Subject: Parting blade holder for BXA tool posts

Hello,

We sell tooling to repair shops and small turning shops with lathes of 250 to 380 mm swing. Our customers ask for a quick-change parting blade holder for their BXA (series 200) dovetail tool posts. We expect to sell 1,500 a year. Blade, post and keys are sold separately.

The holder's groove must suit the post: 60 degree flanks, 45.5 mm wide at the floor, 37 mm at the mouth, 10.6 mm deep. The blades are 17.46 mm high and 3.18 to 3.97 mm thick. Some have a head in the top 4 mm, 0.4 mm proud on each side. They are ground to be held rising 4 degrees towards the work, within half a degree.

The hardest job is parting steel with the tip 30 mm out: about 900 N down and 400 N back along the blade. One hex key must clamp and free the blade, with no tapping and nothing to drop in the chips. Operators put about 5 N·m on the key, and now and then 10.

Tip height must adjust over at least 15 mm by hand and return within 0.05 mm when the holder goes back on. To part close to the chuck, nothing may stand more than 3 mm outside the blade's outer face. Keep it within 85 mm long, 36 mm out from the groove's mouth and 90 mm high overall, and under 0.75 kg. It lives in coolant and chips, and gets an oily wipe after the shift.

We need a works cost below 45 euros. Our works has general machining, sheet metal, welding and printing, with regular suppliers of castings, forgings, mouldings, heat treatment, finishes and standard hardware.

Regards,
Purchasing, lathe tooling

## Design

**What the cut and the key ask for**

Cutting pushes the tip down with 900 N, 30 mm in front of the holder. If the blade is held down about 17 mm behind the nose, the front of its seat takes 900 × (30 + 17) / 17 = 2,500 N. The clamp must also resist 400 N along the blade. The second load case is the operator: 5 N·m on the key as a rule, 10 N·m at times.

The blade has to lie near the outside of the holder, because only 3 mm may stand beyond its outer face. So it goes in an open channel along the front, with the post's dovetail in the back.

**Holding a thin blade without standing outside it**

A strap across the blade's side is the cheapest clamp. Within 3 mm, though, the head of an M5 countersunk screw uses the whole strap thickness. A set screw pressing down from above stays inside the outline, but its turning point drags on the blade and nothing draws the blade to the wall.

I choose a wedge that comes down on the blade's top edge. It slides in a pocket that falls rearward at 15 degrees, while the blade seat falls at 4, so the two close at 11 degrees. The wedge's jaw is cut parallel to the seat and bears over about 15 mm. Jaw and ledge both lean 5 degrees, so that they hook the blade's outer corners and push it towards the wall.

With the wedge's end near flush with the nose, the jaw stands 18.3 mm above the ledge, so a 17.46 mm blade slides in. Clamping takes from just under 5 to 5.7 mm of wedge travel, depending on the blade's thickness and head. A 5 degree wedge would need more than twice that.

**Driving the wedge both ways**

At a friction coefficient of 0.15, each sliding face has a friction angle of 8.5 degrees. Two faces make 17, more than the wedge's 11, so the wedge stays stuck when the pull stops. A plain headed screw would pull it in but not push it out, and the brief forbids tapping.

A headless M8 × 1 screw solves this with a right-hand thread in the wedge and a left-hand thread in the body. It needs no collar or retaining ring, and the wedge moves 2 mm a turn in either direction.

Each thread costs about 0.8 N·mm of torque per newton of pull, so 5 N·m gives 5,000 / (2 × 0.8) = 3.1 kN. Through the wedge this becomes 3.1 / (tan 19.5° + 0.15), or about 6 kN on the blade, nearer 5 with friction on the pocket's sill. Friction at jaw and ledge then holds at least 2 × 0.15 × 5 = 1.5 kN lengthwise, against 400 N from the cut.

**Fitting screw, blade and post into 36 mm**

The bore falls with the pocket and leaves through the rear face, 13.7 mm above the underside. The blade passes at that height too, so the screw must lie beside it. From the front, the thickness is 5.26 mm of channel with its relief, 1.24 of wall, 9 of bore, 5.65 of steel and 10.6 of dovetail: 31.75 mm.

The price of this layout is bending in the screw, because the blade pushes back beside its axis. I estimate up to 12 N·m at the normal key torque, still to be tested. On the 6.77 mm thread root that is 12,000 / 30.5 = 390 MPa, plus about 80 from the pull. To limit it, the wedge's top falls away over the jaw, so that the wedge bears on the pocket's roof to one side of the screw and on its sill to the other.

Mass also keeps the body small. A block of 85 × 36 × 50 mm weighs 1.2 kg, and these cuts remove only about a third of a kilogram. The body is therefore 76.2 × 31.75 × 44.45 mm.

**Seating the blade at four degrees**

The ledge is 7.7 mm above the underside at the nose and 2.4 mm at the rear. The wall behind the blade bears from 2 to 12 mm above the ledge. It is relieved by 0.5 mm above that for the blade's head, and below it so that the corner cannot hold the blade off. The pocket's lowest point is 12.7 mm above the ledge, so it never cuts into the bearing strip.

Under the jaw, the ledge is at least 5.4 mm thick at its root. Clamping the thickest blade, which bears farthest out, gives 6,000 × 4.47 / (15 × 5.4² / 6), about 370 MPa nominal.

**Setting the height and finding it again**

A stud on top carries a knurled nut that rests on the post. The nut is 26 mm across and overhangs the dovetail floor by 4.35 mm. A pinch screw in the nut's side would lock it, but would mark the thread. A second nut jams it instead, through a wave washer that keeps light friction while the height is being set.

The stud stands 35 mm above the body. Less its 0.7 mm lead-in, the 5 mm nut, 0.8 mm washer and 8.4 mm lock nut, that leaves 20 mm of adjustment.

**Steel and processes for 1,500 a year under 45 euros**

The body is 42CrMo4, milled from flat bar. A forging or casting would still need its dovetail, channel, pocket and threads machined, so at this volume tooling would save little. The cutter gives the pocket its round end, and dovetail and channel run out at both ends. The body is hardened to about 40 HRC against bruising by post and blade. The cost limit keeps grinding to the dovetail, blade wall and ledge; 1 mm reliefs let the wheel run out at the dovetail's roots.

The wedge is milled from the same steel, hardened, and ground under and over the jaw. Screw and stud are threaded directly on bright 42CrMo4 bar of full diameter, which saves turning them down; their sockets are broached before hardening. The knurled nut is lightly loaded, so it is turned from free-cutting 11SMnPb30 and zinc plated. The hardened pieces are blackened, which is cheap, adds almost nothing to the fits, and suits a holder that is wiped with oil.

The ISO 8673 M10 × 1 lock nut and the 10 × 16 mm wave washer are bought.

**Putting it together**

1. Screw the stud down onto the floor of its hole with thread locker.
2. Run the wedge nine turns onto the screw's right-hand end.
3. Feed both into the pocket. About 1 mm of the wedge's round end is already in the mouth when the left-hand thread starts, which stops it from spinning with the screw.
4. Draw them in with a 4 mm key from the rear.
5. Add the knurled nut, washer and lock nut.

**Check against the brief**

- Post fit: drawn to the given groove; to be tested on a master post.
- Blades: met. The jaw opens to 18.3 mm, and both thicknesses clamp within 5.7 of the 18.8 mm travel.
- Rise of 4 degrees within 0.5: drawn at 4; to be tested on ground bodies.
- Cutting load: to be tested. The sums above leave margin in grip, 1.5 kN against 400 N; the stress in the ledge's nose under 2,500 N is still to be worked out.
- Key at 10 N·m: to be tested. The screw's nominal stress doubles to about 950 MPa, against a yield near 1,100 at 40 HRC, and the ledge's to about 740. Neither figure counts the notches at thread and ledge root, or repeated clamping. These must be worked out before release, as must bending in the pocket's roof and in the 4.65 mm wall between pocket and dovetail. That wall must be watched in the same test.
- One key, no tapping: met by the two threads.
- Nothing to drop: met in normal use. About 11 turns back from the clamped position, wedge and screw do come out together; a stop against that is needed and isn't in the model yet.
- Height range: met, 20 mm. Setting it by hand: open, since a 16 mm spanner must first free the lock nut. The buyer must be asked whether that will do; if not, the lock nut needs a hand grip.
- Return within 0.05 mm: to be tested.
- Beyond the blade's outer face: met, 2.1 mm at the knurled nut with the thinnest blade.
- Size: met, 76.2 mm long, 32.25 mm out from the groove's mouth, 79.45 mm high.
- Mass: met, 0.61 kg.
- Coolant and chips: to be tested, with chips in the pocket and key socket too. The black finish resists rust only while oiled.
- Works cost: not costed. Bar stock, limited grinding and bought hardware serve it.

Three trade-offs remain. Only 1.3 mm of steel separates the stud hole from the pocket, so a safe tightening torque for the stud has yet to be set. Because the blade slopes, 10 mm more overhang lifts the tip by 0.7 mm, and the height must be set again. The knurled nut is held by fingers while the lock nut is tightened, so the tip should be checked afterwards.

design.py (build123d, millimetres) builds the pieces and their assembly, and ends with product, the parts list, where each made piece names the folder of its shop programs. Its other words: bodies: what moves as one, the first standing still; joins: how the copies of a body hold; joints: a tree, each at 0 in the pose drawn; after: joints that move first; holds_by: the pair that keeps a setting, or hand, or load; flexible: thin and springy; stops: copies that meet at the end of a range; couples: gears, screws, belts and cables; order: each copy with the way it comes from, and how far; show: about six seconds of the product at work; bends: pressed aside as the other moves; part_of: the larger machine; yearly: how many are made in a year; spec: the ratings, loads, sizes and flows of such a product.

FILE: design.py
"""Quick-change parting blade holder, size BXA: the nose at x = 0, the blade side at y = 0."""
from math import cos, radians, sin, tan

from build123d import *


# Body
LENGTH, THICK, HEIGHT = 76.2, 31.75, 44.45
EDGE = 0.8  # chamfer on the outer edges
FOOT = 7.7  # upright part of the nose; the ledge starts at its top
SLOPE = 15  # lean of the nose, and fall of the pocket
# Channel for an 11/16 in parting blade, 1/8 to 5/32 in thick
BLADE_H, BLADE_T, BLADE_RISE = 17.46, 3.18, 4
CHANNEL_H, CHANNEL_DEEP = 19, 4.76
RELIEF_W, WALL_H, RELIEF_DEEP = 2, 12, 0.5  # the wall bears between these heights; above is room for a T blade's head
UNDERCUT = 5  # ledge and jaw hook the blade's edges and draw it onto the wall
# Dovetail of a BXA (series 200) holder
DOVETAIL_W, DOVETAIL_DEEP, DOVETAIL_ANGLE, DOVETAIL_MOUTH = 45.5, 10.6, 60, 37
RUN_OUT = 1  # for the grinding wheel at the root of each flank
# Pocket and screw bore; lengths count from the nose
POCKET_UP = 25.5  # from the foot up the nose to the pocket's middle
POCKET_L, POCKET_W, POCKET_DEEP, POCKET_R = 36, 13.5, 16.5, 0.5
SCREW_Y = 11
CLEAR_D, NUT_FROM, NUT_TO = 9, 46, 58  # left-hand thread between two counterbores
DRILL_POINT = 118  # the front counterbore's cone leads the screw into that thread

# Wedge
PLAY, BACK_PLAY = 0.1, 0.05  # to the pocket's roof and sill, and to its floor
WEDGE_L, WEDGE_H, WEDGE_W = 17.5, POCKET_W - 2 * PLAY, POCKET_DEEP - BACK_PLAY
WEDGE_EDGE, WEDGE_TOP_EDGE, WEDGE_BACK_EDGE = 0.5, 1, 1.2
WEDGE_PROUD = 0.3  # beyond the nose
ENTRY_D = 10  # countersink in the round end, where the screw goes in
JAW_FROM, JAW_W, JAW_ANGLE = 1.5, 5.5, SLOPE - BLADE_RISE
JAW_FALL = JAW_W * tan(radians(UNDERCUT))

SCREW_D, PITCH = 8, 1
# Fit 7G/6e: the screw floats 0.12 a side in each thread, so the wedge finds the pocket's roof and floor
THREAD_PLAY = 0.06  # off the radius of outside threads
TAP_CLASS, CORE_D = "7G", 7.1  # the taps cut as much over size
LEAD_IN = 0.7  # chamfer at the ends of outside threads
SINK = 0.4  # chamfer at the mouths of tapped holes
RIGHT_L = 31
SCREW_L, LEFT_L = 54, 19
KEY_AF, KEY_DEEP = 4.05, 5  # socket for a 4 mm ISO 2936 key in the rear end
PILOT_D, PILOT_DEEP = 4.1, 8  # chip room for the broach

# Height adjuster: ISO M10 x 1
STUD_D, STUD_L = 10, 46
STUD_AF, STUD_PILOT = 5.05, 5.1  # socket for a 5 mm ISO 2936 key
STUD_X, STUD_Y = LENGTH / 2, 12.5
STUD_IN, STUD_TAP = 11, 9.5  # depths of the blind hole and of its thread
DOG_D, DOG_L = STUD_D - 2 * LEAD_IN, 2.5  # plain point that seats on the hole's floor
KNURL_D, KNURL_H, KNURL_EDGE = 26, 5, 0.4
KNURL_TEETH, KNURL_DEEP, KNURL_HELIX = 80, 0.3, 30  # diamond knurl, DIN 82 RGE 1.0
KNURL_GAP = 15.3  # as set, above the body
WASHER_OD, WASHER_ID, WASHER_T, WASHER_H, WASHER_WAVES = 16, 10.2, 0.2, 0.8, 3  # as fitted; 1.2 high when free
LOCK_AF, LOCK_H, LOCK_BEVEL, LOCK_TURN = 16, 8.4, 30, 30  # ISO 8673

ALLOY_STEEL, NUT_STEEL = "alloy steel 42CrMo4", "free-cutting steel 11SMnPb30"

ALONG = Vector(cos(radians(SLOPE)), 0, -sin(radians(SLOPE)))  # down the pocket
UP_NOSE = Vector(sin(radians(SLOPE)), 0, cos(radians(SLOPE)))
MOUTH = Vector(0, 0, FOOT) + UP_NOSE * POCKET_UP  # middle of the pocket's mouth, on the front face
BORE = Plane(MOUTH + (0, SCREW_Y, 0), x_dir=(0, 1, 0), z_dir=ALONG)
LEDGE = Plane(Location((0, 0, FOOT), (0, BLADE_RISE, 0)) * Plane.YZ.location)  # across the channel, at the ledge's front edge
JAW = Plane(Location((JAW_FROM, 0, -WEDGE_H / 2), (0, -JAW_ANGLE, 0)) * Plane.YZ.location)  # likewise across the wedge's jaw
KNURL_Z = HEIGHT + KNURL_GAP
WASHER_Z = KNURL_Z + KNURL_H
LOCK_Z = WASHER_Z + WASHER_H
STUD_TOP = HEIGHT - STUD_IN + STUD_L
ON_BASE = (Align.CENTER, Align.CENTER, Align.MIN)


def body_outline():
    """The body seen from the front."""
    lean = (HEIGHT - FOOT) * tan(radians(SLOPE))
    with BuildSketch() as outline:
        Polygon((0, 0), (LENGTH, 0), (LENGTH, HEIGHT), (lean, HEIGHT), (0, FOOT), align=None)
        bottom, _, top = outline.vertices().group_by(Axis.Y)
        chamfer(bottom + top, EDGE)
    return outline.sketch


def wall_outline():
    """The bearing part of the channel's wall, seen from the front."""
    with BuildSketch() as outline:
        with Locations(Location((0, FOOT), -BLADE_RISE)), Locations((0, RELIEF_W)):
            Rectangle(3 * LENGTH, WALL_H - RELIEF_W, align=(Align.CENTER, Align.MIN))
        add(body_outline(), mode=Mode.INTERSECT)
    return outline.sketch


def dovetail_corners():
    """The dovetail seen from above, from the lip at the nose round to the rear one."""
    floor = THICK - DOVETAIL_DEEP
    land = floor + (DOVETAIL_W - DOVETAIL_MOUTH) / 2 * tan(radians(DOVETAIL_ANGLE))
    side = [(DOVETAIL_MOUTH / 2, THICK), (DOVETAIL_MOUTH / 2, land), (DOVETAIL_W / 2, floor)]
    return [(STUD_X - x, y) for x, y in side] + [(STUD_X + x, y) for x, y in reversed(side)]


def make_body():
    with BuildPart() as body:
        with BuildSketch(Plane.XZ):
            add(body_outline())
        extrude(amount=-THICK)
        chamfer(body.faces().filter_by(Axis.Y).edges(), EDGE)
        # Dovetail, with a lead-in at both ends
        with BuildSketch():
            Polygon(*dovetail_corners(), align=None)
        extrude(amount=HEIGHT, mode=Mode.SUBTRACT)
        rims = body.edges(Select.LAST).filter_by(Plane.XY).filter_by(lambda e: abs(e.center().X - STUD_X) < DOVETAIL_W / 2).group_by(Axis.Z)
        chamfer(rims[0] + rims[-1], EDGE)
        with BuildSketch(), Locations((STUD_X, THICK - DOVETAIL_DEEP + RUN_OUT / 2)), GridLocations(DOVETAIL_W - RUN_OUT, 0, 2, 1):
            Rectangle(RUN_OUT, RUN_OUT)
        extrude(amount=HEIGHT, mode=Mode.SUBTRACT)
        # Blade channel with its undercut ledge
        deep = CHANNEL_DEEP + RELIEF_DEEP
        with BuildSketch(LEDGE):
            Polygon((0, 0), (deep, -deep * tan(radians(UNDERCUT))), (deep, CHANNEL_H), (0, CHANNEL_H), align=None)
        extrude(amount=2 * LENGTH, both=True, mode=Mode.SUBTRACT)
        # The wall that the blade lies on, chamfered at both ends
        with BuildPart() as wall:
            with BuildSketch(Plane.XZ.offset(-CHANNEL_DEEP)):
                add(wall_outline())
            extrude(amount=-2 * RELIEF_DEEP)
            chamfer(wall.edges().group_by(Axis.Y)[0].sort_by(SortBy.LENGTH)[:2], RELIEF_DEEP)
        # Wedge pocket, with a radius at its root
        with BuildPart(mode=Mode.SUBTRACT) as pocket:
            with BuildSketch(Plane.XZ), Locations((MOUTH.X, MOUTH.Z)):
                SlotOverall(2 * POCKET_L, POCKET_W, rotation=-SLOPE)
            extrude(amount=-POCKET_DEEP)
            fillet(pocket.edges().group_by(Axis.Y)[-1], POCKET_R)
        # Screw bore, open at the rear for the key
        for start, end in (0, NUT_FROM), (NUT_TO, LENGTH):
            with BuildSketch(BORE.offset(start)):
                Circle(CLEAR_D / 2)
            extrude(amount=end - start, mode=Mode.SUBTRACT)
        with Locations(-BORE.offset(NUT_FROM)):
            CounterSinkHole(SCREW_D / 2, CLEAR_D / 2, NUT_TO - NUT_FROM, DRILL_POINT)
        # Stud hole
        with Locations((STUD_X, STUD_Y, HEIGHT)):
            CounterSinkHole(STUD_D / 2, STUD_D / 2 + SINK, STUD_TAP, 90)
            Hole((STUD_D - PITCH) / 2, STUD_IN)
    return body.part


def wedge_outline(jaw=False):
    """The wedge seen from the front: the part in the pocket, or the jaw that overhangs the channel."""
    with BuildSketch() as outline:
        SlotOverall(2 * WEDGE_L, WEDGE_H)
        split(bisect_by=Plane.YZ)
        chamfer(outline.vertices().group_by(Axis.X)[0].sort_by(Axis.Y)[-1], WEDGE_EDGE)
        if jaw:
            with Locations(Location((JAW_FROM, -WEDGE_H / 2), JAW_ANGLE)):
                Rectangle(WEDGE_L, WEDGE_H, align=(Align.MIN, Align.MAX), mode=Mode.SUBTRACT)
    return outline.sketch


def make_wedge():
    with BuildPart() as wedge:
        with BuildSketch(Plane.XZ):
            add(wedge_outline(jaw=True))
        extrude(amount=-JAW_W)
        with BuildSketch(Plane.XZ.offset(-JAW_W)):
            add(wedge_outline())
        extrude(amount=JAW_W - WEDGE_W)
        chamfer(wedge.edges().group_by(Axis.Y)[0], WEDGE_EDGE)
        chamfer(wedge.edges().group_by(Axis.Y)[-1].filter_by_position(Axis.X, WEDGE_EDGE, 2 * WEDGE_L), WEDGE_BACK_EDGE)
        # Undercut of the jaw
        with BuildSketch(JAW):
            Polygon((0, 0), (0, -WEDGE_H), (JAW_W, -WEDGE_H), (JAW_W, JAW_FALL), align=None)
        extrude(amount=WEDGE_L, both=True, mode=Mode.SUBTRACT)
        # The top falls away over the jaw: the wedge bears on roof and sill to both sides of the screw, and so bends it less
        with BuildSketch(Plane.YZ), Locations((0, WEDGE_H / 2)):
            for width, depth in (JAW_W, JAW_FALL), (WEDGE_TOP_EDGE, WEDGE_TOP_EDGE):
                Polygon((0, 0), (0, -depth), (width, 0), align=None)
        extrude(amount=WEDGE_L, mode=Mode.SUBTRACT)
        # Tapped hole, countersunk at both ends
        for end, sink in (-Plane.YZ, SCREW_D / 2 + SINK), (Plane.YZ.offset(WEDGE_L), ENTRY_D / 2):
            with Locations(end), Locations((SCREW_Y, 0)):
                CounterSinkHole(SCREW_D / 2, sink, counter_sink_angle=90)
    return wedge.part


def make_clamp_screw():
    with BuildPart() as screw:
        Cylinder(SCREW_D / 2, SCREW_L, align=ON_BASE)
        chamfer(screw.edges().filter_by(GeomType.CIRCLE), LEAD_IN)
        # Key socket
        with Locations((0, 0, SCREW_L)):
            CounterSinkHole(PILOT_D / 2, PILOT_D / 2 + SINK, PILOT_DEEP, 90)
        with BuildSketch(Plane.XY.offset(SCREW_L)):
            RegularPolygon(KEY_AF / 2, 6, major_radius=False)
        extrude(amount=-KEY_DEEP, mode=Mode.SUBTRACT)
    return screw.part


def make_height_nut():
    with BuildPart() as nut:
        Cylinder(KNURL_D / 2, KNURL_H, align=ON_BASE)
        chamfer(nut.edges().filter_by(GeomType.CIRCLE), KNURL_EDGE)
        with Locations(-Plane.XY, Plane.XY.offset(KNURL_H)):
            CounterSinkHole(STUD_D / 2, STUD_D / 2 + SINK, counter_sink_angle=90)
        # Diamond knurl: vee grooves of both hands
        for helix in KNURL_HELIX, -KNURL_HELIX:
            with BuildPart(mode=Mode.PRIVATE) as groove:
                with BuildSketch(Plane.XY.rotated((helix, 0, 0))):
                    RegularPolygon(KNURL_DEEP, 4)
                extrude(amount=KNURL_H, both=True)
            with Locations((0, 0, KNURL_H / 2)), PolarLocations(KNURL_D / 2, KNURL_TEETH):
                add(groove.part, mode=Mode.SUBTRACT)
    return nut.part


def make_stud():
    with BuildPart() as stud:
        with Locations((0, 0, DOG_L)):
            Cylinder(STUD_D / 2, STUD_L - DOG_L, align=ON_BASE)
        chamfer(stud.edges().filter_by(GeomType.CIRCLE), LEAD_IN)
        Cylinder(DOG_D / 2, DOG_L, align=ON_BASE)
        with Locations((0, 0, STUD_L)):
            CounterSinkHole(STUD_PILOT / 2, STUD_PILOT / 2 + SINK, PILOT_DEEP, 90)
        with BuildSketch(Plane.XY.offset(STUD_L)):
            RegularPolygon(STUD_AF / 2, 6, major_radius=False)
        extrude(amount=-KEY_DEEP, mode=Mode.SUBTRACT)
    return stud.part


def make_wave_washer():
    wave = (WASHER_H - WASHER_T) / 2
    turns = [radians(a) for a in range(0, 360, 10)]
    rims = [Edge.make_spline([(r * cos(a), r * sin(a), wave + wave * cos(WASHER_WAVES * a)) for a in turns], periodic=True)
            for r in (WASHER_ID / 2, WASHER_OD / 2)]
    with BuildPart() as washer:
        extrude(Face.make_surface_from_curves(*rims), amount=WASHER_T, dir=(0, 0, 1))
    return washer.part


def make_lock_nut():
    face = LOCK_AF / 2 - SINK  # radius of the bearing faces
    with BuildPart() as nut:
        with BuildSketch():
            RegularPolygon(LOCK_AF / 2, 6, major_radius=False)
        extrude(amount=LOCK_H)
        with BuildSketch(Plane.XZ):
            Polygon((0, 0), (face, 0), (face + LOCK_H / 2 / tan(radians(LOCK_BEVEL)), LOCK_H / 2), (face, LOCK_H), (0, LOCK_H), align=None)
        revolve(axis=Axis.Z, mode=Mode.INTERSECT)
        with Locations(-Plane.XY, Plane.XY.offset(LOCK_H)):
            CounterSinkHole(STUD_D / 2, STUD_D / 2 + SINK, counter_sink_angle=90)
    return nut.part


if __name__ == "__main__":
    assembly = Compound(children=[
        Location((0, 0, 0)) * make_body(),  # Body-1
        Location(MOUTH - ALONG * WEDGE_PROUD, (0, SLOPE, 0)) * make_wedge(),  # Wedge-1
        Location(BORE) * make_clamp_screw(),  # Clamp screw-1
        Location((STUD_X, STUD_Y, HEIGHT - STUD_IN)) * make_stud(),  # Stud-1
        Location((STUD_X, STUD_Y, KNURL_Z)) * make_height_nut(),  # Height nut-1
        Location((STUD_X, STUD_Y, WASHER_Z), LOCK_TURN) * make_wave_washer(),  # Wave washer-1
        Location((STUD_X, STUD_Y, LOCK_Z), LOCK_TURN) * make_lock_nut(),  # Lock nut-1
    ])

PER_MM = 360 / PITCH  # degrees of a screw or nut for each millimetre
FEED = -2 / PER_MM  # wedge travel for each degree of the key: one pitch a turn in the body, and one in the wedge
WEDGE_IN = POCKET_L - WEDGE_L + WEDGE_PROUD  # with no blade, until the wedge meets the pocket's end
KEY_OFF = (SCREW_L - NUT_FROM) * PER_MM  # the screw is off the body's thread, and comes out with the wedge on it
JAW_GAP = (POCKET_UP - WEDGE_H / 2) * cos(radians(JAW_ANGLE)) - (JAW_FROM - WEDGE_PROUD) * sin(radians(JAW_ANGLE))  # at the front face
HOOK = (CHANNEL_DEEP - BLADE_T) * tan(radians(UNDERCUT))  # ledge and jaw each reach this far over the blade's outer face
WEDGE_GRIP = (JAW_GAP + 2 * HOOK - BLADE_H) / sin(radians(JAW_ANGLE))  # here the jaw pinches the blade onto the ledge
ON_ROOF = MOUTH + ALONG * (WEDGE_GRIP + WEDGE_L / 3) + UP_NOSE * POCKET_W / 2 + (0, JAW_W, 0)  # where the wedge then bears
NUTS_DOWN, NUTS_OFF = -KNURL_GAP * PER_MM, (STUD_TOP - KNURL_Z) * PER_MM  # the lock nut is off its thread six turns sooner and is lifted away
JAM = -(WASHER_H - WASHER_T) * PER_MM  # the lock nut is drawn finger tight; this much further it flattens the washer and jams
ON_STUD = {"type": "screw", "on": "frame", "at": [STUD_X, STUD_Y, KNURL_Z], "axis": [0, 0, 1], "pitch": PITCH, "comes_out": True}
IN_BORE = {"on": "frame", "at": list(BORE.origin), "axis": list(ALONG), "comes_out": True}

product = {
    "name": "Quick-change parting blade holder, BXA",
    "yearly": 1500,
    "part_of": "lathe tool post",
    "pieces": {
        "Body": {"folder": "body", "material": ALLOY_STEEL, "finish": "blackened steel", "threads": [
            {"male": False, "d": SCREW_D, "pitch": PITCH, "left": True, "from": list(BORE.offset(NUT_FROM).origin), "to": list(BORE.offset(NUT_TO).origin)},
            {"male": False, "d": STUD_D, "pitch": PITCH, "from": [STUD_X, STUD_Y, HEIGHT], "to": [STUD_X, STUD_Y, HEIGHT - STUD_TAP]}]},
        "Wedge": {"folder": "wedge", "material": ALLOY_STEEL, "finish": "blackened steel", "threads": [
            {"male": False, "d": SCREW_D, "pitch": PITCH, "from": [0, SCREW_Y, 0], "to": [WEDGE_L, SCREW_Y, 0]}]},
        "Clamp screw": {"folder": "clamp_screw", "material": ALLOY_STEEL, "finish": "blackened steel", "threads": [
            {"male": True, "d": SCREW_D, "pitch": PITCH, "from": [0, 0, 0], "to": [0, 0, RIGHT_L]},
            {"male": True, "d": SCREW_D, "pitch": PITCH, "left": True, "from": [0, 0, SCREW_L - LEFT_L], "to": [0, 0, SCREW_L]}]},
        "Height nut": {"folder": "height_nut", "material": NUT_STEEL, "finish": "zinc steel", "threads": [
            {"male": False, "d": STUD_D, "pitch": PITCH, "from": [0, 0, 0], "to": [0, 0, KNURL_H]}]},
        "Stud": {"folder": "stud", "material": ALLOY_STEEL, "finish": "blackened steel", "threads": [
            {"male": True, "d": STUD_D, "pitch": PITCH, "from": [0, 0, DOG_L], "to": [0, 0, STUD_L]}]},
        "Wave washer": {"bought": "wave spring washer 10 x 16 x 0.2, for 10 mm shaft, 30 N", "material": "spring steel", "finish": "bright steel", "grams": 0.19, "flexible": True},
        "Lock nut": {"bought": "hexagon nut ISO 8673 M10x1, class 8", "material": "steel", "finish": "zinc steel", "grams": 10, "threads": [
            {"male": False, "d": STUD_D, "pitch": PITCH, "from": [0, 0, 0], "to": [0, 0, LOCK_H]}]},
    },
    "bodies": {"frame": ["Body-1", "Stud-1"], "screw": ["Clamp screw-1"], "wedge": ["Wedge-1"],
               "height nut": ["Height nut-1", "Wave washer-1"], "lock nut": ["Lock nut-1"]},  # the washer only lies on the height nut
    "joins": [["Stud-1", "Body-1", "glue"]],  # screwed tight onto the hole's floor, with thread locker
    "joints": [
        {"name": "key", "type": "screw", "moves": "screw", **IN_BORE, "pitch": -PITCH, "range": [WEDGE_IN / FEED, KEY_OFF]},
        {"name": "clamp", "type": "slide", "moves": "wedge", **IN_BORE, "range": [KEY_OFF * FEED, WEDGE_IN]},
        {"name": "height", "moves": "height nut", **ON_STUD, "range": [NUTS_DOWN, NUTS_OFF], "after": {"lock": NUTS_OFF},
         "holds_by": ["Wave washer-1", "Lock nut-1"]},  # the two nuts jam against each other through the washer
        {"name": "lock", "moves": "lock nut", **ON_STUD, "range": [NUTS_DOWN + JAM, NUTS_OFF], "after": {"height": NUTS_DOWN}},
    ],
    "couples": [{"follows": "clamp", "drive": "key", "ratio": FEED, "between": ["Wedge-1", "Clamp screw-1"]}],
    "bends": [["Wave washer-1", "Lock nut-1"]],  # once jammed flat it springs back only in part
    "stops": [{"joint": "clamp", "at": WEDGE_IN, "between": ["Wedge-1", "Body-1"]},
              {"joint": "height", "at": NUTS_DOWN, "between": ["Height nut-1", "Body-1"]}],
    # Threaded pieces are screwed along these ways, and the wedge is only nine turns on its screw when they go in
    "order": [
        {"put": ["Body-1"]},
        {"put": ["Stud-1"], "from": [0, 0, 1], "travel": 15},
        {"group": "wedge set", "steps": [{"put": ["Clamp screw-1"]}, {"put": ["Wedge-1"], "from": list(-ALONG), "travel": 20}]},
        {"put": ["@wedge set"], "from": list(-ALONG), "travel": 65},
        {"put": ["Height nut-1"], "from": [0, 0, 1], "travel": 25},
        {"put": ["Wave washer-1"], "from": [0, 0, 1], "travel": 20},
        {"put": ["Lock nut-1"], "from": [0, 0, 1], "travel": 20},
    ],
    "show": [{"move": {"key": -WEDGE_GRIP / FEED}, "seconds": 1.5}, {"move": {"key": WEDGE_GRIP / FEED}, "seconds": 2},
             {"move": {"height": NUTS_DOWN}, "seconds": 1.5}, {"move": {"lock": NUTS_DOWN + JAM}, "seconds": 1.5}],
    "spec": {
        "mates": [["Body-1", "BXA holder"]],
        "size": [LENGTH, THICK + KNURL_D / 2 - STUD_Y, STUD_TOP], "grams": 610,
        "work": [{"drive": "key", "by": "hand", "out": "clamp", "travel": WEDGE_IN, "newtons": 3000}],  # its pull at 5 Nm; 5 to 6 kN clamp the blade
        "loads": [{"on": "Body-1", "newtons": 2500, "way": [0, 0, -1], "at": [0, CHANNEL_DEEP / 2, FOOT]},  # parting steel: 900 N at a tip 30 out, levered over the ledge's nose
                  {"on": "Body-1", "newtons": 7000, "way": list(UP_NOSE), "at": list(ON_ROOF)},  # the clamp's reaction
                  {"joint": "key", "newton_metres": 5}],
    },
}
